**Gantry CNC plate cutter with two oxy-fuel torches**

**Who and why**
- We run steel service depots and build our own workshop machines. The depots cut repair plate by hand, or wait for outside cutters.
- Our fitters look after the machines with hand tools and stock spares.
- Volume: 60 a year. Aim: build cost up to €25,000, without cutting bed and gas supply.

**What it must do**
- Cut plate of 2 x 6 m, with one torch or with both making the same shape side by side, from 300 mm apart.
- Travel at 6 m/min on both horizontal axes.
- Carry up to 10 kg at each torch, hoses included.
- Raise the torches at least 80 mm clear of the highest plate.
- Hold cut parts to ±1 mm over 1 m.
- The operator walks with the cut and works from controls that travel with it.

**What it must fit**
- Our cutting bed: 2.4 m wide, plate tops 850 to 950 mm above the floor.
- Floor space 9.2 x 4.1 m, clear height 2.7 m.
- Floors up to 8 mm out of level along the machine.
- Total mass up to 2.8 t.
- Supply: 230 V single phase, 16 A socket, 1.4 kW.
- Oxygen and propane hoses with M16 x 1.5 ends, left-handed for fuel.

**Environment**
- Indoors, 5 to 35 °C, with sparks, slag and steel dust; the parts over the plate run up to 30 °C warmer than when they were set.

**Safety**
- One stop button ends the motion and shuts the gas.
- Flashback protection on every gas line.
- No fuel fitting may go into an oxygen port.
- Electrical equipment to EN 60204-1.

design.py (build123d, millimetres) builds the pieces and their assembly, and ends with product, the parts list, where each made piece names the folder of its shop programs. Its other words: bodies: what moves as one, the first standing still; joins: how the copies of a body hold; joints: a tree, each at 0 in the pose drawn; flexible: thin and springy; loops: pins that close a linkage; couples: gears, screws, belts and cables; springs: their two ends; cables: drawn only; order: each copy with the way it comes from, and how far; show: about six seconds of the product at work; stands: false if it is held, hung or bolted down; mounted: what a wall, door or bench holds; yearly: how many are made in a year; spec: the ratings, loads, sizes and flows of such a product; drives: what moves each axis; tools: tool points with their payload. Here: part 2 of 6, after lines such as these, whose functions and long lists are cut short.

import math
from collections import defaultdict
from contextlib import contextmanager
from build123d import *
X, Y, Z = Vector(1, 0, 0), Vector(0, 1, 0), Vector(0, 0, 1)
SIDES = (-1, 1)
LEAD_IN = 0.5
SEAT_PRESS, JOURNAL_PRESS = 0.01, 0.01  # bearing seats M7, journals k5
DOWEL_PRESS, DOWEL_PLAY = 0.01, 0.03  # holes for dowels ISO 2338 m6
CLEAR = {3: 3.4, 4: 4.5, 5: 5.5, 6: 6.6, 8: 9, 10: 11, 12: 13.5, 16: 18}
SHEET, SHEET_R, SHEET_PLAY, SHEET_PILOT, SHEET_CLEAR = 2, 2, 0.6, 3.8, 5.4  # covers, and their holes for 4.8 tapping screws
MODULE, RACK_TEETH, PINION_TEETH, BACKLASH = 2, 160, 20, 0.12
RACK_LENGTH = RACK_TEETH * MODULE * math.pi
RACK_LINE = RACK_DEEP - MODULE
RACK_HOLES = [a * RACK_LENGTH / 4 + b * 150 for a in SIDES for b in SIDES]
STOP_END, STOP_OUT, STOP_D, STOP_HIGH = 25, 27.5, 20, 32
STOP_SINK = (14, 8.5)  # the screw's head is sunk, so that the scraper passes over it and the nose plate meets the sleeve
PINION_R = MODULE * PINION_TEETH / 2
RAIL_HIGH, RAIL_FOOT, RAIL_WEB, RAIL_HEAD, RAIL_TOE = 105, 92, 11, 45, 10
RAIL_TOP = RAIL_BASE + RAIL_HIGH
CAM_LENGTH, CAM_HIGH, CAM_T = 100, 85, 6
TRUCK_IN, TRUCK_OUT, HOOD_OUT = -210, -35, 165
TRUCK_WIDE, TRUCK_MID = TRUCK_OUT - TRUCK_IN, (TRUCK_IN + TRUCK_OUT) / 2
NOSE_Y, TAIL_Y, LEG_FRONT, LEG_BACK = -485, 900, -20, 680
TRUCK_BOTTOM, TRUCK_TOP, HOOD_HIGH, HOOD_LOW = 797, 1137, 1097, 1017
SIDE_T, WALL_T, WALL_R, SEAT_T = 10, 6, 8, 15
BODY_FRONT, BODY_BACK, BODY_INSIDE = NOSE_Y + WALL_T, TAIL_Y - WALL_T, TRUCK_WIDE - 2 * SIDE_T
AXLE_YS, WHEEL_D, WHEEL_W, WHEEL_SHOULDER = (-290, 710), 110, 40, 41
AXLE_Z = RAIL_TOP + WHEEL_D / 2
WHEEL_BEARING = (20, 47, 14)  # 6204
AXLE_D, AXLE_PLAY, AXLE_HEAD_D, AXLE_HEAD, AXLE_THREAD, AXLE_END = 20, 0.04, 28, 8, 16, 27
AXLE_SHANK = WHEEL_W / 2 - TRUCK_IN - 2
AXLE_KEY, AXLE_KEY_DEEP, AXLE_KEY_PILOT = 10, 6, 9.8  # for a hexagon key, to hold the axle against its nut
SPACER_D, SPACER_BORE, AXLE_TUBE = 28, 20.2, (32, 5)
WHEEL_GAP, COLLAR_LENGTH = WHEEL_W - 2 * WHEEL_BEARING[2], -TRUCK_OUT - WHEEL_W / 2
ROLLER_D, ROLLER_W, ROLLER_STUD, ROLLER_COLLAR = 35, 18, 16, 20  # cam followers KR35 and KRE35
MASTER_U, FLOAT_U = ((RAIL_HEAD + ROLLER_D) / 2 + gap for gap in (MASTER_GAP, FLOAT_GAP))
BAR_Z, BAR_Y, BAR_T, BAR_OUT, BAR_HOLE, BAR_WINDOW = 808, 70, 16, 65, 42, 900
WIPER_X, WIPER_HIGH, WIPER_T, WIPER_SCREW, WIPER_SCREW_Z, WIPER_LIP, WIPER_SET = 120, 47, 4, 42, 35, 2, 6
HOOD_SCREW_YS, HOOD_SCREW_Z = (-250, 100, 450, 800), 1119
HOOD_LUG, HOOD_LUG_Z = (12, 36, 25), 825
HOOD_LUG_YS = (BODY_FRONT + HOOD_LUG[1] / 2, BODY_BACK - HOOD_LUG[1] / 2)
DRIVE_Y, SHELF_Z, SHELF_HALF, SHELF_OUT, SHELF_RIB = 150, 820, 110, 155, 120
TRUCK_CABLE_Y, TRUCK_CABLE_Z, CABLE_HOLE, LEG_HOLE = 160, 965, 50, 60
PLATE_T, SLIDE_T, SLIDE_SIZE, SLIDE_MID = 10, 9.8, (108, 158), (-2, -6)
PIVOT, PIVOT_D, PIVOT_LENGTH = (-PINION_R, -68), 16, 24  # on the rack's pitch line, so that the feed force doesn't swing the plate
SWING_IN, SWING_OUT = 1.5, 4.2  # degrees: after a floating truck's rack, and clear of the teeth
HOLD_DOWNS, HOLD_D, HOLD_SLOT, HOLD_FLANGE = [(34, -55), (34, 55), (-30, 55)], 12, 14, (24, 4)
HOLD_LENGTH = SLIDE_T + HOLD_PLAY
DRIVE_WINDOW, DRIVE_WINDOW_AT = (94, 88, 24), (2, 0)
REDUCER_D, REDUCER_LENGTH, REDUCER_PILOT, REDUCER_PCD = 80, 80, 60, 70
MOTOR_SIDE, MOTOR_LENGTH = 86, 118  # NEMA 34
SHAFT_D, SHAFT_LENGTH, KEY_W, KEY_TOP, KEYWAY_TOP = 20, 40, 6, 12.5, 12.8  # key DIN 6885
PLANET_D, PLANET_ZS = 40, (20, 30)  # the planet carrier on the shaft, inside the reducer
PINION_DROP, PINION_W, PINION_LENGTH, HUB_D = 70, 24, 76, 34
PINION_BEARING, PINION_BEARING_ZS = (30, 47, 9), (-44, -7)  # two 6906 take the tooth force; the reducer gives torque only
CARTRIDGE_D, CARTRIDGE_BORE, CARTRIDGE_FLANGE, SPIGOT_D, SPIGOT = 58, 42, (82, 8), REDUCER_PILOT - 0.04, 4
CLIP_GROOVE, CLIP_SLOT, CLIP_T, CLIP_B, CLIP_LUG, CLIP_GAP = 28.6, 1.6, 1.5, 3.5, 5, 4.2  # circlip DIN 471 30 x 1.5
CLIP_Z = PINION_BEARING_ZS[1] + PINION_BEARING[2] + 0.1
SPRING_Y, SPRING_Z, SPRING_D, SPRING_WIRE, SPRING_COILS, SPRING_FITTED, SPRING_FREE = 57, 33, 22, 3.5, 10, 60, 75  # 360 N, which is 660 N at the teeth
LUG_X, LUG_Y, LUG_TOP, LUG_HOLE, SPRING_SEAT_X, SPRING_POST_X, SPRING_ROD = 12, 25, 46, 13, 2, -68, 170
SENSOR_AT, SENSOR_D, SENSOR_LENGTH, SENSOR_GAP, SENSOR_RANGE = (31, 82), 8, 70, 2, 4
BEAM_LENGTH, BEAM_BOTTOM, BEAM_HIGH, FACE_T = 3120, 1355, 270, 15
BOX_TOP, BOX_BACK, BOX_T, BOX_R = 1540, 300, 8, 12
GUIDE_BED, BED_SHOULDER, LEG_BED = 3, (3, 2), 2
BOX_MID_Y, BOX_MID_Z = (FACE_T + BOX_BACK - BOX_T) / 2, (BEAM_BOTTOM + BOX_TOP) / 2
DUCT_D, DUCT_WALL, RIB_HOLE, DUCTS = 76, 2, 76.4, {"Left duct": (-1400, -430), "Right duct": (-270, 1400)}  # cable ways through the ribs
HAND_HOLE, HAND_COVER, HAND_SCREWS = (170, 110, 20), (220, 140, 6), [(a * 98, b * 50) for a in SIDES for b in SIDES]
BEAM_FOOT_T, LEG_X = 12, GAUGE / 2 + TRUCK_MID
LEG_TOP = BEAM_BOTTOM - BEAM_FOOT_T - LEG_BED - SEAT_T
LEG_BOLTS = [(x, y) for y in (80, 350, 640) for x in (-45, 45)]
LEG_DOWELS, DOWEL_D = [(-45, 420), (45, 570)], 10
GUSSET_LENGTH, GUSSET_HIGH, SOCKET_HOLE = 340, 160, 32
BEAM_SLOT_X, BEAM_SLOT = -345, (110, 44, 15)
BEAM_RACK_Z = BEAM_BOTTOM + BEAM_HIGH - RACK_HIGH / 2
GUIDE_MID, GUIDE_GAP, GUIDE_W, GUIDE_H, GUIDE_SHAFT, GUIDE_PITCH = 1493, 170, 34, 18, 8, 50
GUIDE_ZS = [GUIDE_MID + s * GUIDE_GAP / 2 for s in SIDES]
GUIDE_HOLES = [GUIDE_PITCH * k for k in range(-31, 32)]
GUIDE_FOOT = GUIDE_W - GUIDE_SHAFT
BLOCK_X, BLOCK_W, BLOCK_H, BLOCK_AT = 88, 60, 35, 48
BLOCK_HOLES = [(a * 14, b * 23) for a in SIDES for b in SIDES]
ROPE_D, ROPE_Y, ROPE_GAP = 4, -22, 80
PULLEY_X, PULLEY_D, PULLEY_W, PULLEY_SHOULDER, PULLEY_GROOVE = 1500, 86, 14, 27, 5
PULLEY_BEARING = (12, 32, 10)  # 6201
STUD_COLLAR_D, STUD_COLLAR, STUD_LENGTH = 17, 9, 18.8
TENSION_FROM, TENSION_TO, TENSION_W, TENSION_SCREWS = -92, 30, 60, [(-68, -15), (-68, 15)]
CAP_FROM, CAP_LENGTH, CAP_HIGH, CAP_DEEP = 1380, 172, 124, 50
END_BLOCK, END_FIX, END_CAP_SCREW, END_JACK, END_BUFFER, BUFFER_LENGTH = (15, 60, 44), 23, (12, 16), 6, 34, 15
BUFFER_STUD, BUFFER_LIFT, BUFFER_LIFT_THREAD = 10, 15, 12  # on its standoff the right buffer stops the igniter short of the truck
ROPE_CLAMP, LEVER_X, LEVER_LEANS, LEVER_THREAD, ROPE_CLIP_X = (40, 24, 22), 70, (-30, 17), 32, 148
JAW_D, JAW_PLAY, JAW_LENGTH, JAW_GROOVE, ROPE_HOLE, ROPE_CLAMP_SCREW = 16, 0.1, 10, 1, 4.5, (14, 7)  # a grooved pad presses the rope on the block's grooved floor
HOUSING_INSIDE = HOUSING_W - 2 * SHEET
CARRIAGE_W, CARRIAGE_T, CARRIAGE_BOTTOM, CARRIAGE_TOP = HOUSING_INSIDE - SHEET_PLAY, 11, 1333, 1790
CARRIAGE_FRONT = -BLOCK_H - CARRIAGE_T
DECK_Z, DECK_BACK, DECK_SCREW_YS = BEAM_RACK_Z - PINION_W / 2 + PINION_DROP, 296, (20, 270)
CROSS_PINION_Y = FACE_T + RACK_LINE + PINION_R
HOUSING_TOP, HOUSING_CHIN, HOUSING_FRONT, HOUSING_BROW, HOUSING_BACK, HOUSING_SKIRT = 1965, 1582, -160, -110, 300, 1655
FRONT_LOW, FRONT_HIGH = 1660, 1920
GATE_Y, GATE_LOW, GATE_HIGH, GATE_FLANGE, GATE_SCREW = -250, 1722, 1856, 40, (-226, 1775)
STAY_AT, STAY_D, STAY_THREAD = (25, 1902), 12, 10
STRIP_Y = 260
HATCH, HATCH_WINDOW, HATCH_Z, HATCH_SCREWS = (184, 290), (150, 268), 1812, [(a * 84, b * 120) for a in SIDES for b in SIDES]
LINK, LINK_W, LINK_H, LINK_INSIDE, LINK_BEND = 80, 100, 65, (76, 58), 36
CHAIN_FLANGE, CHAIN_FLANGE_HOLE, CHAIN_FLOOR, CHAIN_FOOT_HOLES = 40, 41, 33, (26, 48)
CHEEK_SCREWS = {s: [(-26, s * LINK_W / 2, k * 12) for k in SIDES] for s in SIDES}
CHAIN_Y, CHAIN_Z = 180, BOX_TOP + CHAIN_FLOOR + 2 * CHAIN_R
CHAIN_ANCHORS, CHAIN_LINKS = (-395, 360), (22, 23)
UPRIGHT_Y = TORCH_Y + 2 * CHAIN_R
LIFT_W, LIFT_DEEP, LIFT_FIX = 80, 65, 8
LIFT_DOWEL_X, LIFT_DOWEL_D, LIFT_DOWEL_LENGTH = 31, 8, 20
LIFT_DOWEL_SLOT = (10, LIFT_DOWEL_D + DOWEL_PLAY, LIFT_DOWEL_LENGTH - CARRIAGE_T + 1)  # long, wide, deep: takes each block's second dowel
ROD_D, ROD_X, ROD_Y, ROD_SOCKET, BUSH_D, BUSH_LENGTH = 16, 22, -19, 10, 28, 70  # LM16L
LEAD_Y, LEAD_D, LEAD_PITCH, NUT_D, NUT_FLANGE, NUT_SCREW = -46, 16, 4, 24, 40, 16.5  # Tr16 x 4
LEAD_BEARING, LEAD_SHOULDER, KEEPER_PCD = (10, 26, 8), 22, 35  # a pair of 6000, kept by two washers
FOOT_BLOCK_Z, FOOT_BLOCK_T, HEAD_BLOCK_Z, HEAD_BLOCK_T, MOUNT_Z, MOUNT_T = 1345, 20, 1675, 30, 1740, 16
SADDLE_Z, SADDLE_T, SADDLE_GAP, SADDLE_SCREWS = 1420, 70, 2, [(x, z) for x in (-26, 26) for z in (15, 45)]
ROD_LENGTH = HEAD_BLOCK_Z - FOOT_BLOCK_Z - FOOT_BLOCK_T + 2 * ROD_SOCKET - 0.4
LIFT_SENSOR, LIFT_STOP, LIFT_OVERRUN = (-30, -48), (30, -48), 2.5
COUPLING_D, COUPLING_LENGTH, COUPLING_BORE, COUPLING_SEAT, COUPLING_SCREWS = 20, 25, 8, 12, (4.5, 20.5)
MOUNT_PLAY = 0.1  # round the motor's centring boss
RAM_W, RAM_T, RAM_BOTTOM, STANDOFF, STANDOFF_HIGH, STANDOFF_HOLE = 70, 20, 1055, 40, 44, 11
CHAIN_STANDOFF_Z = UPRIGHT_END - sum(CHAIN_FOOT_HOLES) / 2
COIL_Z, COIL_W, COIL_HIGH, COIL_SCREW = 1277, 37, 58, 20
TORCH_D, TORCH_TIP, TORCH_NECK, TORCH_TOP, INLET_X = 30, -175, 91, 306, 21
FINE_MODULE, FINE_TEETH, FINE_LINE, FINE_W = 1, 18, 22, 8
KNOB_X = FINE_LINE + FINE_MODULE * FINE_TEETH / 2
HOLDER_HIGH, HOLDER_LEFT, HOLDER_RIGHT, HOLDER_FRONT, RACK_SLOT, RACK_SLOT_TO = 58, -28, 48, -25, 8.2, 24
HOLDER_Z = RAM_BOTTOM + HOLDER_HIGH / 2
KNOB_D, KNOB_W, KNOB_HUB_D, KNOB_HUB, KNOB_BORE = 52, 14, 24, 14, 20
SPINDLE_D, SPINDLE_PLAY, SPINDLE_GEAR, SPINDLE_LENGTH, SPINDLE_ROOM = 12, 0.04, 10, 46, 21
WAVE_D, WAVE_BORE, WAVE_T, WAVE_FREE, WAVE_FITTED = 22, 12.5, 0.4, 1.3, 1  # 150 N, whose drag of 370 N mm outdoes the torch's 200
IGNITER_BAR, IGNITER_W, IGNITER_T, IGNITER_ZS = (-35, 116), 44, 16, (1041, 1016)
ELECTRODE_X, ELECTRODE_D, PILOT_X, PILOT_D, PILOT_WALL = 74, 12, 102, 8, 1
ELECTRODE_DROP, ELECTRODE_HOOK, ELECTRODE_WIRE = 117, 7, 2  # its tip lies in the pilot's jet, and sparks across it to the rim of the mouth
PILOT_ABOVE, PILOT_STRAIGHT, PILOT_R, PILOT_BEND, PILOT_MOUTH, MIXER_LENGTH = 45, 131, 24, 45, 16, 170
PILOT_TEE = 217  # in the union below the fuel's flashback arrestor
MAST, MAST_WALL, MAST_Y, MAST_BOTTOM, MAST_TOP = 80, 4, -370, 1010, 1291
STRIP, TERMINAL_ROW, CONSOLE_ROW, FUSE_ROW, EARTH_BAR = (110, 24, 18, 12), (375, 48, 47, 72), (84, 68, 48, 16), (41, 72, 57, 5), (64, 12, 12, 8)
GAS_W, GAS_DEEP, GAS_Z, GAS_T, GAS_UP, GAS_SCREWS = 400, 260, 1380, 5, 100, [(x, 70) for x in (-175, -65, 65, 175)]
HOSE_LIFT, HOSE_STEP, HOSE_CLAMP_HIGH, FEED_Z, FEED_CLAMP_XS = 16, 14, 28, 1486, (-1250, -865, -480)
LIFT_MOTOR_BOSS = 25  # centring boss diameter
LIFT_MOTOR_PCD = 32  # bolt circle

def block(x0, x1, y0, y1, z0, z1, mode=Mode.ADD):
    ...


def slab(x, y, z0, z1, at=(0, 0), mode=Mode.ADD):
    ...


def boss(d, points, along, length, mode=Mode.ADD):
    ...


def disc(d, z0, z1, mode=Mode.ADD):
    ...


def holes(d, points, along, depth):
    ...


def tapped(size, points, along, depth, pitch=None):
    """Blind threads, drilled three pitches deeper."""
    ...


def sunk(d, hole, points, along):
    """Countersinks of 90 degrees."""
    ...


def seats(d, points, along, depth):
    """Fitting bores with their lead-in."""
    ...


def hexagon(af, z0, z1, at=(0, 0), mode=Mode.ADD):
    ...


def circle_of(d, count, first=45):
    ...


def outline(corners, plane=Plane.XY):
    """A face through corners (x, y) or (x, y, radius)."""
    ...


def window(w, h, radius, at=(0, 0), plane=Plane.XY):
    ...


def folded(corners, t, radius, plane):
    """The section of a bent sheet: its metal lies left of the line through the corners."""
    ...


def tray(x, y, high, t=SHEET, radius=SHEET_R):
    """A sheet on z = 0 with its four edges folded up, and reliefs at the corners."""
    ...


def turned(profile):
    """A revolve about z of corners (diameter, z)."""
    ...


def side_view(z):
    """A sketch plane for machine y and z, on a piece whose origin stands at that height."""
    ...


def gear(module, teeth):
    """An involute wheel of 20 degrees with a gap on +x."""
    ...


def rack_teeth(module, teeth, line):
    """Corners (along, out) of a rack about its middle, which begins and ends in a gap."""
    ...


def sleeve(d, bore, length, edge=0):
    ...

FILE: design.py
def make_stop_sleeve():
    with BuildPart() as p:
        disc(STOP_D, 0, STOP_HIGH)
        chamfer(p.edges().filter_by(GeomType.CIRCLE), LEAD_IN)
        disc(CLEAR[8], 0, STOP_HIGH, Mode.SUBTRACT)
        disc(STOP_SINK[0], STOP_HIGH - STOP_SINK[1], STOP_HIGH, Mode.SUBTRACT)
    return p.part


def make_switch_cam():
    with BuildPart() as p:
        extrude(outline([(-CAM_LENGTH / 2, 0), (CAM_LENGTH / 2, 0), (CAM_LENGTH / 2, CAM_HIGH, 4), (-CAM_LENGTH / 2, CAM_HIGH, 4)], Plane.YZ), CAM_T / 2, both=True)
    return p.part


# Trucks
def truck_side():
    corners = [(BODY_FRONT, TRUCK_BOTTOM), (BODY_BACK, TRUCK_BOTTOM), (BODY_BACK, TRUCK_TOP), (LEG_BACK, TRUCK_TOP, WALL_R), (LEG_BACK, LEG_TOP),
               (LEG_FRONT, LEG_TOP), (LEG_FRONT, TRUCK_TOP, WALL_R), (BODY_FRONT, TRUCK_TOP)]
    extrude(outline(corners, side_view(TRUCK_BOTTOM)), SIDE_T / 2, both=True)
    holes(AXLE_D, [(-SIDE_T / 2, y, AXLE_Z - TRUCK_BOTTOM) for y in AXLE_YS], X, SIDE_T)


def make_truck_inner_side():
    with BuildPart() as p:
        truck_side()
    return p.part


def make_truck_outer_side():
    with BuildPart() as p:
        truck_side()
        for y, way in ((BODY_FRONT, 1), (BODY_BACK, -1)):
            block(-SIDE_T, SIDE_T, y, y + way * BAR_Y, 0, BAR_WINDOW - TRUCK_BOTTOM, Mode.SUBTRACT)
        holes(CABLE_HOLE, [(-SIDE_T / 2, y, TRUCK_CABLE_Z - TRUCK_BOTTOM) for y in (MAST_Y, TRUCK_CABLE_Y)], X, SIDE_T)
        holes(6, [(-SIDE_T / 2, y, HOOD_SCREW_Z - TRUCK_BOTTOM) for y in HOOD_SCREW_YS], X, SIDE_T)
    return p.part


def make_front_deck():
    with BuildPart() as p:
        extrude(folded([(0, LEG_TOP - TRUCK_TOP), (0, 0), (BODY_FRONT - LEG_FRONT, 0)], WALL_T, WALL_R, Plane.YZ), BODY_INSIDE / 2, both=True)
    return p.part


def make_rear_deck():
    with BuildPart() as p:
        extrude(folded([(BODY_BACK - LEG_BACK, 0), (0, 0), (0, LEG_TOP - TRUCK_TOP)], WALL_T, WALL_R, Plane.YZ), BODY_INSIDE / 2, both=True)
    return p.part


def make_nose_plate():
    notch = RAIL_HEAD / 2 + 3
    corners = [(TRUCK_IN, TRUCK_BOTTOM), (-notch, TRUCK_BOTTOM), (-notch, BAR_Z), (notch, BAR_Z), (notch, TRUCK_BOTTOM), (HOOD_OUT, TRUCK_BOTTOM, 3),
               (HOOD_OUT, HOOD_LOW, 4), (TRUCK_OUT, HOOD_HIGH), (TRUCK_OUT, TRUCK_TOP), (TRUCK_IN, TRUCK_TOP)]
    with BuildPart() as p:
        extrude(outline(corners, Plane((0, 0, -RAIL_TOP), x_dir=X, z_dir=-Y)), WALL_T / 2, both=True)
        holes(6, [(s * WIPER_SCREW, -WALL_T / 2, WIPER_SCREW_Z) for s in SIDES], Y, WALL_T)
    return p.part


def wiper(bottom):
    with BuildPart() as p:
        extrude(window(WIPER_X, WIPER_HIGH - bottom, 2, (0, (WIPER_HIGH + bottom) / 2)), WIPER_T)
        with BuildSketch(), Locations(*[(s * WIPER_SCREW, WIPER_SCREW_Z) for s in SIDES]):
            SlotCenterToCenter(WIPER_SET, CLEAR[6], rotation=90)
        extrude(amount=WIPER_T, mode=Mode.SUBTRACT)
    return p.part


def make_scraper():
    return wiper(0)


def make_scraper_plate():
    return wiper(WIPER_LIP)


def leg_plate(t, bolt_hole):
    block(-TRUCK_WIDE / 2, TRUCK_WIDE / 2, LEG_FRONT, LEG_BACK, 0, t)
    holes(bolt_hole, LEG_BOLTS, Z, t)
    holes(DOWEL_D, LEG_DOWELS, Z, t)
    holes(LEG_HOLE, [(0, TRUCK_CABLE_Y)], Z, t)


def make_beam_seat():
    with BuildPart() as p:
        leg_plate(SEAT_T, 12)
    return p.part


def roller_bar(u):
    with BuildPart() as p:
        block(TRUCK_IN + SIDE_T, BAR_OUT, -BAR_HOLE, BAR_Y - BAR_HOLE, -BAR_T / 2, BAR_T / 2)
        holes(ROLLER_STUD, [(u, 0, -BAR_T / 2)], Z, BAR_T)
        holes(ROLLER_COLLAR, [(-u, 0, -BAR_T / 2)], Z, BAR_T)
    return p.part


def make_roller_bar():
    return roller_bar(MASTER_U)


def make_float_bar():
    return roller_bar(FLOAT_U)


def make_axle_tube():
    return sleeve(AXLE_TUBE[0], AXLE_TUBE[0] - 2 * AXLE_TUBE[1], BODY_INSIDE)


def make_axle():
    journal, shank, tip = AXLE_D + JOURNAL_PRESS, AXLE_D - AXLE_PLAY, AXLE_SHANK + AXLE_END
    with BuildPart() as p:
        turned([(0, -AXLE_HEAD), (AXLE_HEAD_D - 2, -AXLE_HEAD), (AXLE_HEAD_D, 1 - AXLE_HEAD), (AXLE_HEAD_D, 0), (journal, 0), (journal, WHEEL_W), (shank, WHEEL_W + 1),
                (shank, AXLE_SHANK - 1), (shank - 2, AXLE_SHANK), (AXLE_THREAD, AXLE_SHANK), (AXLE_THREAD, tip - 1.5), (AXLE_THREAD - 3, tip), (0, tip)])
        hexagon(AXLE_KEY, -AXLE_HEAD, AXLE_KEY_DEEP - AXLE_HEAD, mode=Mode.SUBTRACT)
        disc(AXLE_KEY_PILOT, -AXLE_HEAD, -1, Mode.SUBTRACT)
    return p.part


def make_wheel():
    with BuildPart() as p:
        Cylinder(WHEEL_D / 2, WHEEL_W)
        chamfer(p.edges().filter_by(GeomType.CIRCLE), 2)
        Hole(WHEEL_SHOULDER / 2)
        for s in SIDES:
            seats(WHEEL_BEARING[1] - SEAT_PRESS, [(0, 0, s * WHEEL_W / 2)], -s * Z, WHEEL_BEARING[2])
    return p.part


def make_wheel_spacer():
    return sleeve(SPACER_D, SPACER_BORE, WHEEL_GAP, LEAD_IN)


def make_axle_collar():
    return sleeve(SPACER_D, SPACER_BORE, COLLAR_LENGTH, LEAD_IN)


def make_roller_stud(eccentric=False):
    with BuildPart() as p:
        turned([(0, -20), (26, -20), (26, -19.1), (20, -19.1), (20, -0.9), (26, -0.9), (26, 0), (ROLLER_STUD, 0), (ROLLER_STUD, 30), (ROLLER_STUD - 2, 31), (0, 31)])
        if eccentric:
            disc(ROLLER_COLLAR, 0, BAR_T - 1)
        hexagon(6, 26, 31, mode=Mode.SUBTRACT)
    return p.part


def hood():
    corners = [(HOOD_OUT, TRUCK_BOTTOM), (HOOD_OUT, HOOD_LOW), (TRUCK_OUT + SHEET, HOOD_HIGH - 1), (TRUCK_OUT + SHEET, TRUCK_TOP - 4)]
    return [(u, z - TRUCK_BOTTOM) for u, z in corners]


def make_right_hood():
    with BuildPart() as p:
        extrude(folded(hood(), SHEET, SHEET_R, Plane.XZ.offset(-BODY_FRONT - 1)), BODY_BACK - BODY_FRONT - 2, dir=Y)
        holes(CLEAR[6], [(TRUCK_OUT, y, HOOD_SCREW_Z - TRUCK_BOTTOM) for y in HOOD_SCREW_YS], X, SHEET)
        holes(CLEAR[6], [(HOOD_OUT, y, HOOD_LUG_Z - TRUCK_BOTTOM) for y in HOOD_LUG_YS], -X, SHEET)
    return p.part


def make_hood_lug():
    with BuildPart() as p:
        Box(*HOOD_LUG)
        holes(6, [(-HOOD_LUG[0] / 2, 0, 0)], X, HOOD_LUG[0])
    return p.part


def make_left_hood():
    right = make_right_hood()
    with BuildPart() as p:
        mirror(right, Plane.YZ)
        eave, ridge = [Vector(-u, MAST_Y, z) for u, z in hood()[1:3]]
        with Locations(Plane(ridge, x_dir=Y, z_dir=eave - ridge)):
            Box(MAST + 12, 2 * MAST, 2 * (MAST + 8), mode=Mode.SUBTRACT)
    return p.part


# Sprung drives
def drive_seat(plane):
    """What a plate needs under a sprung drive; the plane lies on its top, at the pinion."""
    extrude(window(*DRIVE_WINDOW, DRIVE_WINDOW_AT, plane), -PLATE_T, mode=Mode.SUBTRACT)
    holes(PIVOT_D - DOWEL_PRESS, [plane.from_local_coords(PIVOT)], -Z, PLATE_T)
    holes(6, [plane.from_local_coords(at) for at in HOLD_DOWNS], -Z, PLATE_T)
    holes(SENSOR_D, [plane.from_local_coords(SENSOR_AT)], -Z, PLATE_T)


PINION_U = RAIL_WEB / 2 + RACK_LINE + PINION_R


def make_drive_shelf():
    with BuildPart() as p:
        block(TRUCK_OUT - PINION_U, SHELF_OUT - PINION_U, -SHELF_HALF, SHELF_HALF, -PLATE_T, 0)
        drive_seat(Plane.XY)
    return p.part


def gusset(length, high, t):
    with BuildPart() as p:
        extrude(outline([(10, 0), (length, 0), (length, 15), (15, high), (0, high), (0, 10)], Plane.XZ), t / 2, both=True)
    return p.part


def make_shelf_rib():
    return gusset(SHELF_RIB - 20, SHELF_RIB, WALL_T)


def make_slide_plate():
    """Swings on its pivot, under the flanges of three bushes."""
    pivot = Vector(PIVOT)
    with BuildPart() as p:
        with BuildSketch():
            with Locations(SLIDE_MID):
                RectangleRounded(*SLIDE_SIZE, 5)
            for bush in HOLD_DOWNS:
                a, b = (pivot + (Vector(bush) - pivot).rotate(Axis.Z, turn) for turn in (-SWING_IN, SWING_OUT))
                with Locations((a + b) / 2):
                    SlotOverall((b - a).length + HOLD_D, HOLD_SLOT, rotation=math.degrees(math.atan2(b.Y - a.Y, b.X - a.X)), mode=Mode.SUBTRACT)
        extrude(amount=SLIDE_T)
        seats(REDUCER_PILOT, [(0, 0, SLIDE_T)], -Z, SLIDE_T)
        holes(PIVOT_D + DOWEL_PLAY, [PIVOT], Z, SLIDE_T)
        holes(CLEAR[6], circle_of(REDUCER_PCD, 4), Z, SLIDE_T)
    return p.part


def make_hold_down_bush():
    flange, top = HOLD_FLANGE[0], HOLD_LENGTH + HOLD_FLANGE[1]
    with BuildPart() as p:
        turned([(CLEAR[6], 0), (HOLD_D - 2 * LEAD_IN, 0), (HOLD_D, LEAD_IN), (HOLD_D, HOLD_LENGTH), (flange, HOLD_LENGTH), (flange, top - LEAD_IN), (flange - 2 * LEAD_IN, top), (CLEAR[6], top)])
    return p.part


def spring_block(bottom, hole):
    with BuildPart() as p:
        slab(LUG_X, LUG_Y, bottom - SPRING_Z, LUG_TOP - SPRING_Z)
        holes(hole, [(-LUG_X / 2, 0, 0)], X, LUG_X)
    return p.part


def make_spring_lug():
    return spring_block(SLIDE_T, LUG_HOLE)


def make_spring_post():
    return spring_block(0, 8)


def make_mesh_spring():
    return sleeve(SPRING_D, SPRING_D - 2 * SPRING_WIRE, SPRING_FITTED)


def make_pinion():
    journal, shoulder, groove = PINION_BEARING[0] + JOURNAL_PRESS, PINION_DROP + PINION_BEARING_ZS[0], PINION_DROP + CLIP_Z
    with BuildPart() as p:
        turned([(0, PINION_W), (HUB_D, PINION_W), (HUB_D, shoulder), (journal, shoulder), (journal, groove), (CLIP_GROOVE, groove), (CLIP_GROOVE, groove + CLIP_SLOT),
                (journal, groove + CLIP_SLOT), (journal, PINION_LENGTH - LEAD_IN), (journal - 2 * LEAD_IN, PINION_LENGTH), (0, PINION_LENGTH)])
        extrude(gear(MODULE, PINION_TEETH), PINION_W)
        seats(SHAFT_D, [(0, 0, PINION_LENGTH)], -Z, PINION_LENGTH)
        block(0, KEYWAY_TOP, -KEY_W / 2, KEY_W / 2, 0, PINION_LENGTH, Mode.SUBTRACT)
    return p.part


def make_pinion_housing():
    (low, high), (flange, t), seat = PINION_BEARING_ZS, CARTRIDGE_FLANGE, PINION_BEARING[1] - SEAT_PRESS
    with BuildPart() as p:
        turned([(CARTRIDGE_BORE, low), (CARTRIDGE_D - 2 * LEAD_IN, low), (CARTRIDGE_D, low + LEAD_IN), (CARTRIDGE_D, -t), (flange, -t), (flange, 0),
                (SPIGOT_D, 0), (SPIGOT_D, SPIGOT - LEAD_IN), (SPIGOT_D - 2 * LEAD_IN, SPIGOT), (CARTRIDGE_BORE, SPIGOT)])
        seats(seat, [(0, 0, low)], Z, PINION_BEARING[2])
        seats(seat, [(0, 0, SPIGOT)], -Z, SPIGOT - high)
        holes(CLEAR[6], circle_of(REDUCER_PCD, 4), -Z, t)
    return p.part


def make_circlip():
    r = CLIP_GROOVE / 2
    with BuildPart() as p:
        boss(2 * r + 1.6 * CLIP_B, [(0, 0.2 * CLIP_B)], Z, CLIP_T)
        slab(CLIP_GAP + 8, 2 * CLIP_LUG, 0, CLIP_T, (0, 1 - r))
        disc(CLIP_GROOVE, 0, CLIP_T, Mode.SUBTRACT)
        slab(CLIP_GAP, r, 0, CLIP_T, (0, -r), Mode.SUBTRACT)
        holes(2, [(s * (CLIP_GAP / 2 + 2), -r - 2) for s in SIDES], Z, CLIP_T)
    return p.part


def make_drive_reducer():
    with BuildPart() as p:
        disc(REDUCER_D, 0, REDUCER_LENGTH - 25)
        disc(SPIGOT_D, -3, 0)
        extrude(window(MOTOR_SIDE, MOTOR_SIDE, 6, plane=Plane.XY.offset(REDUCER_LENGTH)), -25)
        holes(6, circle_of(REDUCER_PCD, 4), Z, 13)
        disc(SHAFT_D + 0.1, -3, PLANET_ZS[0], Mode.SUBTRACT)
        disc(PLANET_D + 0.1, PLANET_ZS[0] - 0.05, PLANET_ZS[1] + 0.05, Mode.SUBTRACT)
    return p.part


def make_drive_motor():
    top = REDUCER_LENGTH + MOTOR_LENGTH
    with BuildPart() as p:
        extrude(window(MOTOR_SIDE, MOTOR_SIDE, 6, plane=Plane.XY.offset(REDUCER_LENGTH)), MOTOR_LENGTH)
        for x, y in circle_of(69.6 * math.sqrt(2), 4):
            slab(17, 17, REDUCER_LENGTH + 9, top, (x, y), Mode.SUBTRACT)
            boss(10, [(x, y, REDUCER_LENGTH + 9)], Z, 6)
        boss(16, [(-MOTOR_SIDE / 2, 0, TRUCK_CABLE_Z - SHELF_Z - SLIDE_T)], -X, 10)
    return p.part


def make_drive_shaft():
    with BuildPart() as p:
        disc(SHAFT_D - 0.02, -SHAFT_LENGTH, PLANET_ZS[0])
        chamfer(p.edges().sort_by(Axis.Z)[0], LEAD_IN)
        disc(PLANET_D, *PLANET_ZS)
        block(0, KEY_TOP, 0.01 - KEY_W / 2, KEY_W / 2 - 0.01, 3 - SHAFT_LENGTH, -9)
    return p.part


# Beam
def make_beam_face():
    with BuildPart() as p:
        block(-BEAM_LENGTH / 2, BEAM_LENGTH / 2, 0, FACE_T, 0, BEAM_HIGH)
        holes(5, [(x, 0, z - BEAM_BOTTOM) for x in GUIDE_HOLES[::2] for z in GUIDE_ZS], Y, FACE_T)
        holes(CLEAR[8], [(k * RACK_LENGTH + x, 0, BEAM_RACK_Z - BEAM_BOTTOM) for k in (-1, 0, 1) for x in RACK_HOLES], Y, FACE_T)
        holes(8, [(s * (PULLEY_X + x), 0, GUIDE_MID - BEAM_BOTTOM + z) for s in SIDES for x, z in TENSION_SCREWS], Y, FACE_T)
        holes(6, [(s * (CAP_FROM + SHEET + END_BLOCK[0] / 2), 0, GUIDE_MID - BEAM_BOTTOM + k * END_FIX) for s in SIDES for k in SIDES], Y, FACE_T)
    return p.part


def make_beam_shell():
    with BuildPart() as p:
        extrude(folded([(BOX_BACK, BEAM_BOTTOM + BOX_T), (BOX_BACK, BOX_TOP), (FACE_T, BOX_TOP)], BOX_T, BOX_R, side_view(BOX_TOP)), BEAM_LENGTH / 2, both=True)
        holes(SOCKET_HOLE, [(s * LEG_X + x, y, 0) for s in SIDES for x, y in LEG_BOLTS[:2]], -Z, BOX_T)
        holes(6, [(x - s * at, CHAIN_Y, 0) for s, x in zip(SIDES, CHAIN_ANCHORS) for at in CHAIN_FOOT_HOLES], -Z, BOX_T)
        holes(6, [(x, BOX_BACK, GAS_Z + z - BOX_TOP) for x, z in GAS_SCREWS], -Y, BOX_T)
        holes(5, [(x, BOX_BACK, FEED_Z + s * clamp_screw(3) - BOX_TOP) for x in FEED_CLAMP_XS for s in SIDES], -Y, BOX_T)
        extrude(window(*BEAM_SLOT, (BEAM_SLOT_X, BOX_MID_Z - BOX_TOP), Plane.XZ.offset(-BOX_BACK)), BOX_T, dir=-Y, mode=Mode.SUBTRACT)
    return p.part


def make_beam_floor():
    with BuildPart() as p:
        block(-BEAM_LENGTH / 2, BEAM_LENGTH / 2, FACE_T, BOX_BACK, 0, BOX_T)
        holes(CLEAR[12], [(s * LEG_X + x, y) for s in SIDES for x, y in LEG_BOLTS[:2]], Z, BOX_T)
        holes(CABLE_HOLE, [(s * LEG_X, TRUCK_CABLE_Y) for s in SIDES], Z, BOX_T)
    return p.part


def bulkhead():
    y, z = BOX_MID_Y - FACE_T, BOX_TOP - BOX_T - BOX_MID_Z
    extrude(outline([(-y, -z), (y, -z), (y, z, BOX_R), (-y, z)], Plane.YZ), WALL_T / 2, both=True)


def make_beam_rib():
    with BuildPart() as p:
        bulkhead()
        holes(RIB_HOLE, [(-WALL_T / 2, 0, 0)], X, WALL_T)
    return p.part


def duct(start, end):
    return sleeve(DUCT_D, DUCT_D - 2 * DUCT_WALL, end - start)


def make_left_duct():
    return duct(*DUCTS["Left duct"])


def make_right_duct():
    return duct(*DUCTS["Right duct"])


def make_beam_end():
    with BuildPart() as p:
        bulkhead()
        extrude(window(*HAND_HOLE, plane=Plane.YZ), WALL_T, both=True, mode=Mode.SUBTRACT)
        holes(5, [(-WALL_T / 2, y, z) for y, z in HAND_SCREWS], X, WALL_T)
    return p.part


def make_hand_cover():
    with BuildPart() as p:
        extrude(window(*HAND_COVER), SHEET)
        holes(CLEAR[5], HAND_SCREWS, Z, SHEET)
    return p.part


def make_leg_bed():
    with BuildPart() as p:
        leg_plate(LEG_BED, CLEAR[12])
    return p.part


def make_beam_foot():
    with BuildPart() as p:
        leg_plate(BEAM_FOOT_T, CLEAR[12])
    return p.part


def make_beam_gusset():
    return gusset(GUSSET_LENGTH, GUSSET_HIGH, BOX_T)


def guide_section(play, length, mode):
    """An aluminium carrier with a hardened shaft rolled into each edge."""
    slab(length, GUIDE_FOOT + 2 * play, GUIDE_BED, GUIDE_H + 10 * play, mode=mode)
    boss(GUIDE_SHAFT + 2 * play, [(-length / 2, s * GUIDE_FOOT / 2, GUIDE_H - 5) for s in SIDES], X, length, mode)


def make_guide_bed():
    """The guide's lower edge lies on the bed's shoulder."""
    with BuildPart() as p:
        slab(BEAM_LENGTH, GUIDE_FOOT, 0, GUIDE_BED)
        block(-BEAM_LENGTH / 2, BEAM_LENGTH / 2, -GUIDE_FOOT / 2 - BED_SHOULDER[0], -GUIDE_FOOT / 2, 0, GUIDE_BED + BED_SHOULDER[1])
        holes(CLEAR[5], [(x, 0) for x in GUIDE_HOLES[::2]], Z, GUIDE_BED)
    return p.part


def make_guide_rail():
    with BuildPart() as p:
        guide_section(0, BEAM_LENGTH, Mode.ADD)
        holes(CLEAR[5], [(x, 0, GUIDE_H) for x in GUIDE_HOLES], -Z, GUIDE_H)
        holes(10, [(x, 0, GUIDE_H) for x in GUIDE_HOLES], -Z, 5.5)
    return p.part


def make_guide_block():
    with BuildPart() as p:
        slab(BLOCK_X, BLOCK_W, 6, BLOCK_H)
        guide_section(0.05, BLOCK_X, Mode.SUBTRACT)
        holes(5, [(x, y, BLOCK_H) for x, y in BLOCK_HOLES], -Z, 11)
    return p.part


def make_tension_slide():
    with BuildPart() as p:
        with BuildSketch():
            with Locations(((TENSION_FROM + TENSION_TO) / 2, 0)):
                RectangleRounded(TENSION_TO - TENSION_FROM, TENSION_W, 3)
            with Locations(*TENSION_SCREWS):
                SlotCenterToCenter(14, CLEAR[8], mode=Mode.SUBTRACT)
        extrude(amount=PLATE_T)
        holes(6, [(0, 0)], Z, PLATE_T)
    return p.part


def make_pulley_stud():
    d, top = PULLEY_BEARING[0] + JOURNAL_PRESS, STUD_LENGTH
    with BuildPart() as p:
        turned([(CLEAR[6], 0), (STUD_COLLAR_D, 0), (STUD_COLLAR_D, STUD_COLLAR), (d, STUD_COLLAR), (d, top - LEAD_IN), (d - 2 * LEAD_IN, top), (CLEAR[6], top)])
    return p.part


def make_pulley():
    root, half = ROPE_GAP - ROPE_D, PULLEY_GROOVE / 2
    with BuildPart() as p:
        turned([(PULLEY_SHOULDER, -PULLEY_W / 2), (PULLEY_D - 2, -PULLEY_W / 2), (PULLEY_D, 1 - PULLEY_W / 2), (PULLEY_D, -half), (root + 2 * half, -half), (root + 2 * half, half),
                (PULLEY_D, half), (PULLEY_D, PULLEY_W / 2 - 1), (PULLEY_D - 2, PULLEY_W / 2), (PULLEY_SHOULDER, PULLEY_W / 2)])
        Torus(root / 2 + half, half, mode=Mode.SUBTRACT)
        seats(PULLEY_BEARING[1] - SEAT_PRESS, [(0, 0, PULLEY_W / 2)], -Z, PULLEY_BEARING[2])
    return p.part


def make_end_block():
    x, y, z = END_BLOCK
    with BuildPart() as p:
        slab(x, y, 0, z)
        holes(CLEAR[6], [(0, s * END_FIX) for s in SIDES], Z, z)
        holes(6, [(-x / 2, 0, END_JACK), (-x / 2, 0, END_BUFFER)], X, x)
        holes(5, [(-x / 2, s * END_CAP_SCREW[0], END_CAP_SCREW[1]) for s in SIDES], X, x)
    return p.part


def make_pulley_cover():
    wall = -CAP_LENGTH / 2
    with BuildPart() as p:
        tray(CAP_LENGTH, CAP_HIGH, CAP_DEEP - 1)
        for s in SIDES:
            slab(2 * SHEET + 2, 2 * ROPE_D, CAP_DEEP + ROPE_Y - ROPE_D, CAP_DEEP, (wall, s * ROPE_GAP / 2), Mode.SUBTRACT)
        holes(CLEAR[5], [(wall, s * END_CAP_SCREW[0], CAP_DEEP - END_CAP_SCREW[1]) for s in SIDES], X, SHEET)
        holes(CLEAR[6], [(wall, 0, CAP_DEEP - END_BUFFER)], X, SHEET)
    return p.part


def make_buffer():
    with BuildPart() as p:
        turned([(0, -BUFFER_STUD), (6, -BUFFER_STUD), (6, 0), (20, 0), (20, BUFFER_LENGTH, 2), (0, BUFFER_LENGTH)])
    return p.part


def make_buffer_standoff():
    with BuildPart() as p:
        hexagon(FLATS[6], 0, BUFFER_LIFT)
        disc(6, -BUFFER_STUD, 0)
        disc(6, BUFFER_LIFT - BUFFER_LIFT_THREAD, BUFFER_LIFT, Mode.SUBTRACT)
    return p.part


# Carriages
LIFT_FIX_ZS = (FOOT_BLOCK_Z + FOOT_BLOCK_T / 2, HEAD_BLOCK_Z + HEAD_BLOCK_T / 2, MOUNT_Z + MOUNT_T / 2)
BLOCK_SCREWS = [(s * BLOCK_AT + x, z + up) for s in SIDES for z in GUIDE_ZS for x, up in BLOCK_HOLES]
ROPE_TOP = GUIDE_MID + ROPE_GAP / 2
ROPE_CLAMP_SCREWS = [(LEVER_X + s * ROPE_CLAMP_SCREW[0], ROPE_TOP + s * ROPE_CLAMP_SCREW[1]) for s in SIDES]


def make_carriage_plate():
    with BuildPart() as p:
        block(-CARRIAGE_W / 2, CARRIAGE_W / 2, 0, CARRIAGE_T, CARRIAGE_BOTTOM - GUIDE_MID, CARRIAGE_TOP - GUIDE_MID)
        at = [(x, 0, z - GUIDE_MID) for x, z in BLOCK_SCREWS + ROPE_CLAMP_SCREWS]
        holes(CLEAR[5], at, Y, CARRIAGE_T)
        sunk(11.2, CLEAR[5], at, Y)
        holes(CLEAR[6], [(s * LIFT_FIX, 0, z - GUIDE_MID) for s in SIDES for z in LIFT_FIX_ZS], Y, CARRIAGE_T)
        holes(LIFT_DOWEL_D - DOWEL_PRESS, [(s * LIFT_DOWEL_X, 0, z - GUIDE_MID) for s in SIDES for z in LIFT_FIX_ZS], Y, CARRIAGE_T)
        holes(8, [(LEVER_X, 0, ROPE_TOP - GUIDE_MID)], Y, CARRIAGE_T)
    return p.part


def make_carriage_deck():
    with BuildPart() as p:
        block(-CARRIAGE_W / 2, CARRIAGE_W / 2, -BLOCK_H, DECK_BACK, -PLATE_T, 0)
        drive_seat(Plane((0, CROSS_PINION_Y, 0), x_dir=Y, z_dir=Z))
        holes(4, [(s * lug(STRIP), STRIP_Y) for s in SIDES], -Z, PLATE_T)
        for s in SIDES:
            tapped(5, [(s * CARRIAGE_W / 2, y, -PLATE_T / 2) for y in DECK_SCREW_YS], -s * X, 10)
    return p.part


def make_rope_clamp():
    (x, z, y), rope = ROPE_CLAMP, BLOCK_H + ROPE_Y
    with BuildPart() as p:
        block(-x / 2, x / 2, 0, y, -z / 2, z / 2)
        holes(ROPE_HOLE, [(-x / 2, rope - (ROPE_HOLE - ROPE_D) / 2, 0)], X, x)
        seats(JAW_D, [(0, 0, 0)], Y, rope)
        tapped(5, [(s * ROPE_CLAMP_SCREW[0], 0, s * ROPE_CLAMP_SCREW[1]) for s in SIDES], Y, 10)
    return p.part


def make_rope_pad():
    with BuildPart() as p:
        disc(JAW_D - JAW_PLAY, 0, JAW_LENGTH)
        chamfer(p.edges().filter_by(GeomType.CIRCLE), LEAD_IN)
        holes(ROPE_D, [(-JAW_D / 2, 0, JAW_LENGTH - JAW_GROOVE + ROPE_D / 2)], X, JAW_D)
    return p.part


def make_rope_clip():
    """Joins the rope's two ends."""
    with BuildPart() as p:
        extrude(window(38, 16, 4, plane=Plane.XY.offset(-4)), 8)
        holes(ROPE_D, [(-19, 0, 0)], X, 38)
        for s in SIDES:
            hexagon(8, 4, 8, (s * 10, 0))
            boss(5, [(s * 10, 0, 8)], Z, 3)
    return p.part


def make_clamp_lever():
    """Its handle lifts out of a serration, and is set back after each stroke to where it clears the lift."""
    with BuildPart() as p:
        turned([(0, -LEVER_THREAD), (8, -LEVER_THREAD), (8, 0), (14, 0), (14, 6), (20, 8), (18, 29, 3), (0, 29)])
        extrude(outline([(0, 13), (75, 31, 3), (75, 39, 3), (0, 27)], Plane.YZ), 5, both=True)
        disc(10, 29, 32)
    return p.part

def make_housing_side():
    view = side_view(DECK_Z)
    corners = [(CARRIAGE_FRONT, HOUSING_CHIN), (-BLOCK_H, HOUSING_CHIN), (-BLOCK_H, HOUSING_SKIRT, 4), (HOUSING_BACK, HOUSING_SKIRT), (HOUSING_BACK, HOUSING_TOP, SHEET + SHEET_R),
               (HOUSING_BROW, HOUSING_TOP), (GATE_Y, GATE_HIGH), (GATE_Y, GATE_LOW)]
    with BuildPart() as p:
        extrude(outline(corners, view), SHEET / 2, both=True)
        extrude(window(*LINK_INSIDE, 6, (CHAIN_Y, CHAIN_Z), view), SHEET, both=True, mode=Mode.SUBTRACT)
        holes(SHEET_PILOT, [(-SHEET / 2, CHAIN_Y, CHAIN_Z - DECK_Z + s * CHAIN_FLANGE_HOLE) for s in SIDES], X, SHEET)
        holes(CLEAR[5], [(-SHEET / 2, y, -PLATE_T / 2) for y in DECK_SCREW_YS], X, SHEET)
        holes(CLEAR[5], [(-SHEET / 2, STAY_AT[0], STAY_AT[1] - DECK_Z)], X, SHEET)
        holes(CLEAR[6], [(-SHEET / 2, GATE_SCREW[0], GATE_SCREW[1] - DECK_Z)], X, SHEET)
    return p.part


def make_housing_wrap():
    corners = [(HOUSING_BACK, HOUSING_SKIRT), (HOUSING_BACK, HOUSING_TOP), (HOUSING_BROW, HOUSING_TOP), (HOUSING_FRONT, FRONT_HIGH), (HOUSING_FRONT, FRONT_LOW), (CARRIAGE_FRONT - 2, HOUSING_CHIN + 2)]
    with BuildPart() as p:
        extrude(folded(corners, SHEET, SHEET_R, side_view(HOUSING_TOP)), HOUSING_INSIDE / 2, both=True)
        extrude(window(*HATCH_WINDOW, 6, (0, HATCH_Z - HOUSING_TOP), Plane.XZ.offset(-HOUSING_BACK)), SHEET, dir=-Y, mode=Mode.SUBTRACT)
        holes(SHEET_PILOT, [(x, HOUSING_BACK, HATCH_Z - HOUSING_TOP + z) for x, z in HATCH_SCREWS], -Y, SHEET)
        extrude(window(*LINK_INSIDE, 6, (0, UPRIGHT_Y)), -SHEET, mode=Mode.SUBTRACT)
        holes(SHEET_PILOT, [(0, UPRIGHT_Y + s * CHAIN_FLANGE_HOLE) for s in SIDES], -Z, SHEET)
        chin, knee = [Vector(0, y, z - HOUSING_TOP) for y, z in corners[:-3:-1]]
        extrude(window(LIFT_W + 24, 2 * ((knee - chin).length - 14), 4, plane=Plane(chin, x_dir=X, z_dir=X.cross(knee - chin))), 2 * SHEET, both=True, mode=Mode.SUBTRACT)
    return p.part


def make_housing_hatch():
    with BuildPart() as p:
        extrude(window(*HATCH, 6), SHEET)
        holes(SHEET_CLEAR, HATCH_SCREWS, Z, SHEET)
    return p.part


def make_housing_stay():
    with BuildPart() as p:
        Cylinder(STAY_D / 2, HOUSING_INSIDE)
        for s in SIDES:
            tapped(5, [(0, 0, s * HOUSING_INSIDE / 2)], -s * Z, STAY_THREAD)
    return p.part


def make_chain_gate():
    half = HOUSING_INSIDE / 2
    with BuildPart() as p:
        extrude(folded([(-half, GATE_FLANGE), (-half, 0), (half, 0), (half, GATE_FLANGE)], SHEET, SHEET_R, Plane.XY), GATE_HIGH - GATE_LOW, dir=Z)
        holes(8.75, [(-half, GATE_SCREW[0] - GATE_Y, GATE_SCREW[1] - GATE_LOW)], X, HOUSING_INSIDE)  # for M6 clinch nuts
    return p.part


def make_thumb_screw():
    with BuildPart() as p:
        turned([(0, -10), (6, -10), (6, 0), (16, 0), (16, 10), (36, 10, 1), (36, 24, 3), (0, 24)])
        holes(4, [(x, y, 9) for x, y in circle_of(38, 12)], Z, 16)
    return p.part


# Cable chains: x runs from pin to pin, +z is the outside of the bend
def chain_tongues():
    for s in SIDES:
        boss(LINK_INSIDE[1], [(0, s * 38, 0)], s * Y, 5.8)
        block(0, 46, s * 38, s * 43.8, -28, 28)
        boss(14, [(0, s * 38, 0)], s * Y, 11.5)
        block(34, 46, s * 38, s * LINK_W / 2, -LINK_H / 2, LINK_H / 2)


def chain_forks(x):
    for s in SIDES:
        block(x - CHAIN_FLANGE, x, s * 44, s * LINK_W / 2, -32, 32)
        boss(LINK_H, [(x, s * 44, 0)], s * Y, 6)
        holes(14.2, [(x, s * 44, 0)], s * Y, 6)


def make_chain_link():
    with BuildPart() as p:
        chain_tongues()
        chain_forks(LINK)
        block(3, LINK - 3, -42, 42, 29.5, LINK_H / 2)
        block(13, LINK - 13, -42, 42, -LINK_H / 2, -29.5)
        extrude(outline([(LINK - 8, 30), (LINK - 8, 26), (LINK + 7, 25), (LINK + 17, 20), (LINK + 18.5, 22), (LINK + 8, 27.5), (LINK - 3, 28.5), (LINK - 3, 30)], Plane.XZ), 37, both=True)
        slab(5, 44, LINK_H / 2 - 1, LINK_H, (LINK / 2, 0), Mode.SUBTRACT)
    return p.part


def make_chain_flange():
    with BuildPart() as p:
        chain_forks(0)
        block(-CHAIN_FLANGE, 4 - CHAIN_FLANGE, -LINK_W / 2, LINK_W / 2, -48, 48)
        block(-CHAIN_FLANGE, -13, -42, 42, -LINK_H / 2, LINK_H / 2)
        block(4 - CHAIN_FLANGE, 0, -42, 42, -29.5, 29.5, Mode.SUBTRACT)
        extrude(window(*LINK_INSIDE, 6, plane=Plane.YZ), -CHAIN_FLANGE, mode=Mode.SUBTRACT)
        holes(SHEET_CLEAR, [(-CHAIN_FLANGE, 0, s * CHAIN_FLANGE_HOLE) for s in SIDES], X, 4)
        for s, screws in CHEEK_SCREWS.items():
            holes(4, screws, -s * Y, 6)
    return p.part


def make_chain_foot(side):
    with BuildPart() as p:
        chain_tongues()
        block(15, 60, -42, 42, side * 29, side * CHAIN_FLOOR)
        holes(CLEAR[6], [(x, 0, 0) for x in CHAIN_FOOT_HOLES], side * Z, CHAIN_FLOOR)
    return p.part


# Lifts
def lift_block(t):
    long, fit, deep = LIFT_DOWEL_SLOT
    block(-LIFT_W / 2, LIFT_W / 2, -LIFT_DEEP, 0, 0, t)
    with BuildSketch(Plane((LIFT_DOWEL_X, 0, t / 2), x_dir=X, z_dir=-Y)) as slot:
        SlotOverall(long, fit)
    extrude(slot.sketch, deep, mode=Mode.SUBTRACT)
    chamfer(faces().sort_by(Axis.Y)[-1].inner_wires().edges(), LEAD_IN)
    seats(fit, [(-LIFT_DOWEL_X, 0, t / 2)], -Y, deep)
    tapped(6, [(s * LIFT_FIX, 0, t / 2) for s in SIDES], -Y, 16)


def make_lift_foot():
    with BuildPart() as p:
        lift_block(FOOT_BLOCK_T)
        seats(ROD_D, [(s * ROD_X, ROD_Y, FOOT_BLOCK_T) for s in SIDES], -Z, ROD_SOCKET)
        holes(SENSOR_D, [LIFT_SENSOR], Z, FOOT_BLOCK_T)
        holes(6, [LIFT_STOP], Z, FOOT_BLOCK_T)
    return p.part


def make_lift_head():
    with BuildPart() as p:
        lift_block(HEAD_BLOCK_T)
        seats(ROD_D, [(s * ROD_X, ROD_Y) for s in SIDES], Z, ROD_SOCKET)
        holes(SENSOR_D, [LIFT_SENSOR], Z, HEAD_BLOCK_T)
        holes(6, [LIFT_STOP], Z, HEAD_BLOCK_T)
        holes(LEAD_SHOULDER, [(0, LEAD_Y)], Z, HEAD_BLOCK_T)
        seats(LEAD_BEARING[1] - SEAT_PRESS, [(0, LEAD_Y, HEAD_BLOCK_T)], -Z, 2 * LEAD_BEARING[2])
        tapped(4, [(x, LEAD_Y + y, HEAD_BLOCK_T) for x, y in circle_of(KEEPER_PCD, 2)], -Z, 9)
    return p.part


def make_motor_mount():
    with BuildPart() as p:
        lift_block(MOUNT_T)
        seats(LIFT_MOTOR_BOSS + MOUNT_PLAY, [(0, LEAD_Y, MOUNT_T)], -Z, MOUNT_T)
        holes(CLEAR[4], [(x, LEAD_Y + y) for x, y in circle_of(LIFT_MOTOR_PCD, 4)], Z, MOUNT_T)
    return p.part


def make_lift_saddle():
    with BuildPart() as p:
        block(-LIFT_W / 2, LIFT_W / 2, -LIFT_DEEP - SADDLE_GAP, -SADDLE_GAP, 0, SADDLE_T)
        seats(BUSH_D, [(s * ROD_X, ROD_Y, SADDLE_T) for s in SIDES], -Z, SADDLE_T)
        seats(NUT_D, [(0, LEAD_Y, SADDLE_T)], -Z, SADDLE_T)
        tapped(4, [(s * NUT_SCREW, LEAD_Y, SADDLE_T) for s in SIDES], -Z, 10)
        tapped(6, [(x, -LIFT_DEEP - SADDLE_GAP, z) for x, z in SADDLE_SCREWS], Y, 12)
    return p.part


def make_guide_rod():
    return sleeve(ROD_D - 0.02, 0, ROD_LENGTH, 1)


def make_ram():
    with BuildPart() as p:
        block(-RAM_W / 2, RAM_W / 2, 0, RAM_T, 0, SADDLE_Z + SADDLE_T - RAM_BOTTOM)
        holes(CLEAR[6], [(x, 0, SADDLE_Z + z - RAM_BOTTOM) for x, z in SADDLE_SCREWS], Y, RAM_T)
        holes(CLEAR[6], [(0, 0, HOLDER_Z + s * STANDOFF_HOLE - RAM_BOTTOM) for s in SIDES], Y, RAM_T)
        holes(6, [(0, 0, CHAIN_STANDOFF_Z + s * STANDOFF_HOLE - RAM_BOTTOM) for s in SIDES], Y, RAM_T)
        for s in SIDES:
            tapped(4, [(s * RAM_W / 2, RAM_T / 2, COIL_Z + k * COIL_SCREW - RAM_BOTTOM) for k in SIDES], -s * X, 10)
    return p.part


def make_standoff_block():
    with BuildPart() as p:
        Box(STANDOFF, STANDOFF, STANDOFF_HIGH)
        holes(CLEAR[6], [(0, -STANDOFF / 2, s * STANDOFF_HOLE) for s in SIDES], Y, STANDOFF)
    return p.part


def make_lead_screw():
    d, low, shoulder = LEAD_BEARING[0], FOOT_BLOCK_Z + FOOT_BLOCK_T + 10 - HEAD_BLOCK_Z, HEAD_BLOCK_T - 2 * LEAD_BEARING[2]
    with BuildPart() as p:
        turned([(0, low), (LEAD_D - 4, low), (LEAD_D, low + 2), (LEAD_D, -4), (14, -3), (14, shoulder), (d, shoulder), (d, HEAD_BLOCK_T + COUPLING_SEAT), (8, HEAD_BLOCK_T + COUPLING_SEAT), (8, HEAD_BLOCK_T + 24), (0, HEAD_BLOCK_T + 24)])
        block(-4, 4, -4, -3, HEAD_BLOCK_T + COUPLING_SEAT + 2, HEAD_BLOCK_T + 24, Mode.SUBTRACT)
    return p.part


def make_lead_nut():
    with BuildPart() as p:
        turned([(LEAD_D + 0.1, -28), (NUT_D - 0.05, -28), (NUT_D - 0.05, 0), (NUT_FLANGE, 0), (NUT_FLANGE, 8), (LEAD_D + 0.1, 8)])
        holes(CLEAR[4], [(s * NUT_SCREW, 0) for s in SIDES], Z, 8)
    return p.part


def make_coupling():
    with BuildPart() as p:
        for z in (0, COUPLING_LENGTH - 8):
            disc(COUPLING_D, z, z + 8)
        disc(COUPLING_D - 1, 0, COUPLING_LENGTH)  # jaws and spider
        disc(COUPLING_BORE, 0, COUPLING_LENGTH, Mode.SUBTRACT)
        holes(4, [(0, 0, z) for z in COUPLING_SCREWS], -Y, COUPLING_D)
    return p.part


def make_coil(ports):
    """The pilot gas valve and the spark generator, which flank the ram."""
    with BuildPart() as p:
        block(-COIL_W / 2, COIL_W / 2, -42, 9, -COIL_HIGH / 2, COIL_HIGH / 2)
        fillet(p.edges().filter_by(Axis.Y), 3)
        holes(CLEAR[4], [(-COIL_W / 2, 0, s * COIL_SCREW) for s in SIDES], X, COIL_W)
        if ports:
            slab(14, 24, COIL_HIGH / 2, COIL_HIGH / 2 + 20, (0, -6))
    return p.part


# Torches
def torch_bore(high):
    seats(TORCH_D, [(0, 0, high / 2)], -Z, high)
    block(0, RACK_SLOT_TO, -RACK_SLOT / 2, RACK_SLOT / 2, -high / 2, high / 2, Mode.SUBTRACT)


def make_torch_holder():
    with BuildPart() as p:
        block(HOLDER_LEFT, HOLDER_RIGHT, HOLDER_FRONT, CHAIN_FLOOR, -HOLDER_HIGH / 2, HOLDER_HIGH / 2)
        torch_bore(HOLDER_HIGH)
        holes(SPINDLE_D, [(KNOB_X, HOLDER_FRONT, 0)], Y, CHAIN_FLOOR - HOLDER_FRONT)
        seats(SPINDLE_ROOM, [(KNOB_X, CHAIN_FLOOR, 0)], -Y, CHAIN_FLOOR + SPINDLE_GEAR / 2)
        holes(6, [(HOLDER_LEFT, 0, 0)], X, -HOLDER_LEFT)
        tapped(6, [(0, CHAIN_FLOOR, s * STANDOFF_HOLE) for s in SIDES], -Y, 11.5)
    return p.part


def make_knob_spindle():
    with BuildPart() as p:
        disc(SPINDLE_D - SPINDLE_PLAY, SPINDLE_GEAR, SPINDLE_LENGTH)
        chamfer(p.edges().sort_by(Axis.Z)[-1], LEAD_IN)
        extrude(gear(FINE_MODULE, FINE_TEETH), SPINDLE_GEAR)
    return p.part


def make_knob():
    top = KNOB_HUB + KNOB_W
    with BuildPart() as p:
        turned([(0, 0), (KNOB_HUB_D - 1, 0), (KNOB_HUB_D, 0.5), (KNOB_HUB_D, KNOB_HUB), (KNOB_D - 2, KNOB_HUB), (KNOB_D, KNOB_HUB + 1), (KNOB_D, top - 2), (KNOB_D - 4, top), (0, top)])
        disc(SPINDLE_D, 0, KNOB_BORE, Mode.SUBTRACT)
        holes(4, [(0, 0, KNOB_HUB / 2)], X, KNOB_HUB_D)
    return p.part


def make_wave_washer():
    """Three waves, at their free height."""
    wave = (WAVE_FREE - WAVE_T) / 2
    rims = [[(x, y, wave + wave * math.cos(3 * math.atan2(y, x))) for x, y in circle_of(d, 36, 0)] for d in (WAVE_BORE, WAVE_D)]
    with BuildPart() as p:
        extrude(Face.make_surface_from_curves(*(Edge.make_spline(rim, periodic=True) for rim in rims)), WAVE_T, dir=Z)
    return p.part


def make_torch():
    valves = TORCH_NECK + 97
    with BuildPart() as p:
        turned([(0, TORCH_TIP), (10, TORCH_TIP), (16, TORCH_TIP + 8), (16, TORCH_TIP + 12), (24, TORCH_TIP + 12), (24, TORCH_TIP + 40), (TORCH_D - 0.05, TORCH_TIP + 46), (TORCH_D - 0.05, TORCH_NECK),
                (34, TORCH_NECK), (34, TORCH_NECK + 18), (0, TORCH_NECK + 18)])
        hexagon(25, TORCH_TIP + 8, TORCH_TIP + 28)
        teeth = rack_teeth(FINE_MODULE, 64, FINE_LINE)
        extrude(outline([(teeth[-1][0], 12), (teeth[0][0], 12), *teeth], Plane((0, 0, -5.5 * math.pi * FINE_MODULE), x_dir=Z, z_dir=Y)), FINE_W / 2, both=True)
        slab(2 * INLET_X + 14, 22, TORCH_NECK + 18, TORCH_NECK + 40)
        for x in (-INLET_X, 0, INLET_X):
            boss(11, [(x, 0, TORCH_NECK + 40)], Z, TORCH_TOP - TORCH_NECK - 40)
            slab(17, 20, valves - 16, valves + 16, (x, 0))
            hexagon(17, valves + 22, valves + 36, (x, 0))
            boss(19, [(x, 0, valves + 40)], Z, 48)  # flashback arrestor
            hexagon(17, valves + 92, valves + 106, (x, 0))
        for x, z, d in ((-INLET_X, TORCH_NECK + 29, 20), (INLET_X, TORCH_NECK + 29, 20), (-INLET_X, valves + 5, 24), (INLET_X, valves + 5, 24), (0, valves - 10, 24)):
            boss(8, [(x, 0, z)], -Y, 24)
            boss(d, [(x, -22, z)], -Y, 9)
        boss(7, [(INLET_X, 0, PILOT_TEE)], X, 12)
        disc(2, TORCH_TIP, TORCH_TOP, Mode.SUBTRACT)
    return p.part


def make_wing_screw():
    with BuildPart() as p:
        turned([(0, 0), (6, 0), (6, 20), (13, 20), (11, 28), (0, 28)])
        extrude(outline([(-5, 21), (5, 21), (18, 30, 4), (14, 42, 4), (0, 28), (-14, 42, 4), (-18, 30, 4)], Plane.XZ), 2, both=True)
    return p.part


def make_igniter_bar():
    with BuildPart() as p:
        block(*IGNITER_BAR, -IGNITER_W / 2, IGNITER_W / 2, -IGNITER_T / 2, IGNITER_T / 2)
        torch_bore(IGNITER_T)
        seats(ELECTRODE_D, [(ELECTRODE_X, 0, IGNITER_T / 2)], -Z, IGNITER_T)
        seats(PILOT_D + 0.1, [(PILOT_X, 0, IGNITER_T / 2)], -Z, IGNITER_T)
        holes(5, [(x, 0, 0) for x in (0, ELECTRODE_X, PILOT_X)], Y, IGNITER_W)
    return p.part


def make_pilot_tube():
    with BuildPart() as p:
        with BuildLine(Plane.XZ) as path:
            Line((0, 0), (0, -PILOT_STRAIGHT))
            bend = CenterArc((-PILOT_R, -PILOT_STRAIGHT), PILOT_R, 0, -PILOT_BEND)
            Line(bend @ 1, bend @ 1 + (bend % 1) * PILOT_MOUTH)
        with BuildSketch():
            Circle(PILOT_D / 2)
            Circle(PILOT_D / 2 - PILOT_WALL, mode=Mode.SUBTRACT)
        sweep(path=path.wire())
    return p.part


def make_pilot_mixer():
    with BuildPart() as p:
        turned([(PILOT_D, -12), (15, -12), (15, 50), (12, 52), (12, 110), (18, 112), (18, 150), (8, 154), (8, MIXER_LENGTH), (4, MIXER_LENGTH), (4, 0), (PILOT_D, 0)])
        boss(8, [(0, -5, 14)], -Y, 14)
        boss(20, [(0, -16, 14)], -Y, 8)
    return p.part


def make_electrode():
    end = -ELECTRODE_DROP - ELECTRODE_WIRE
    with BuildPart() as p:
        turned([(0, end), (3, end), (3, -86), (ELECTRODE_D - 0.05, -84), (ELECTRODE_D - 0.05, 40), (7, 44), (7, 60), (0, 60)])
        boss(ELECTRODE_WIRE, [(0, 0, -ELECTRODE_DROP)], X, ELECTRODE_HOOK)
    return p.part
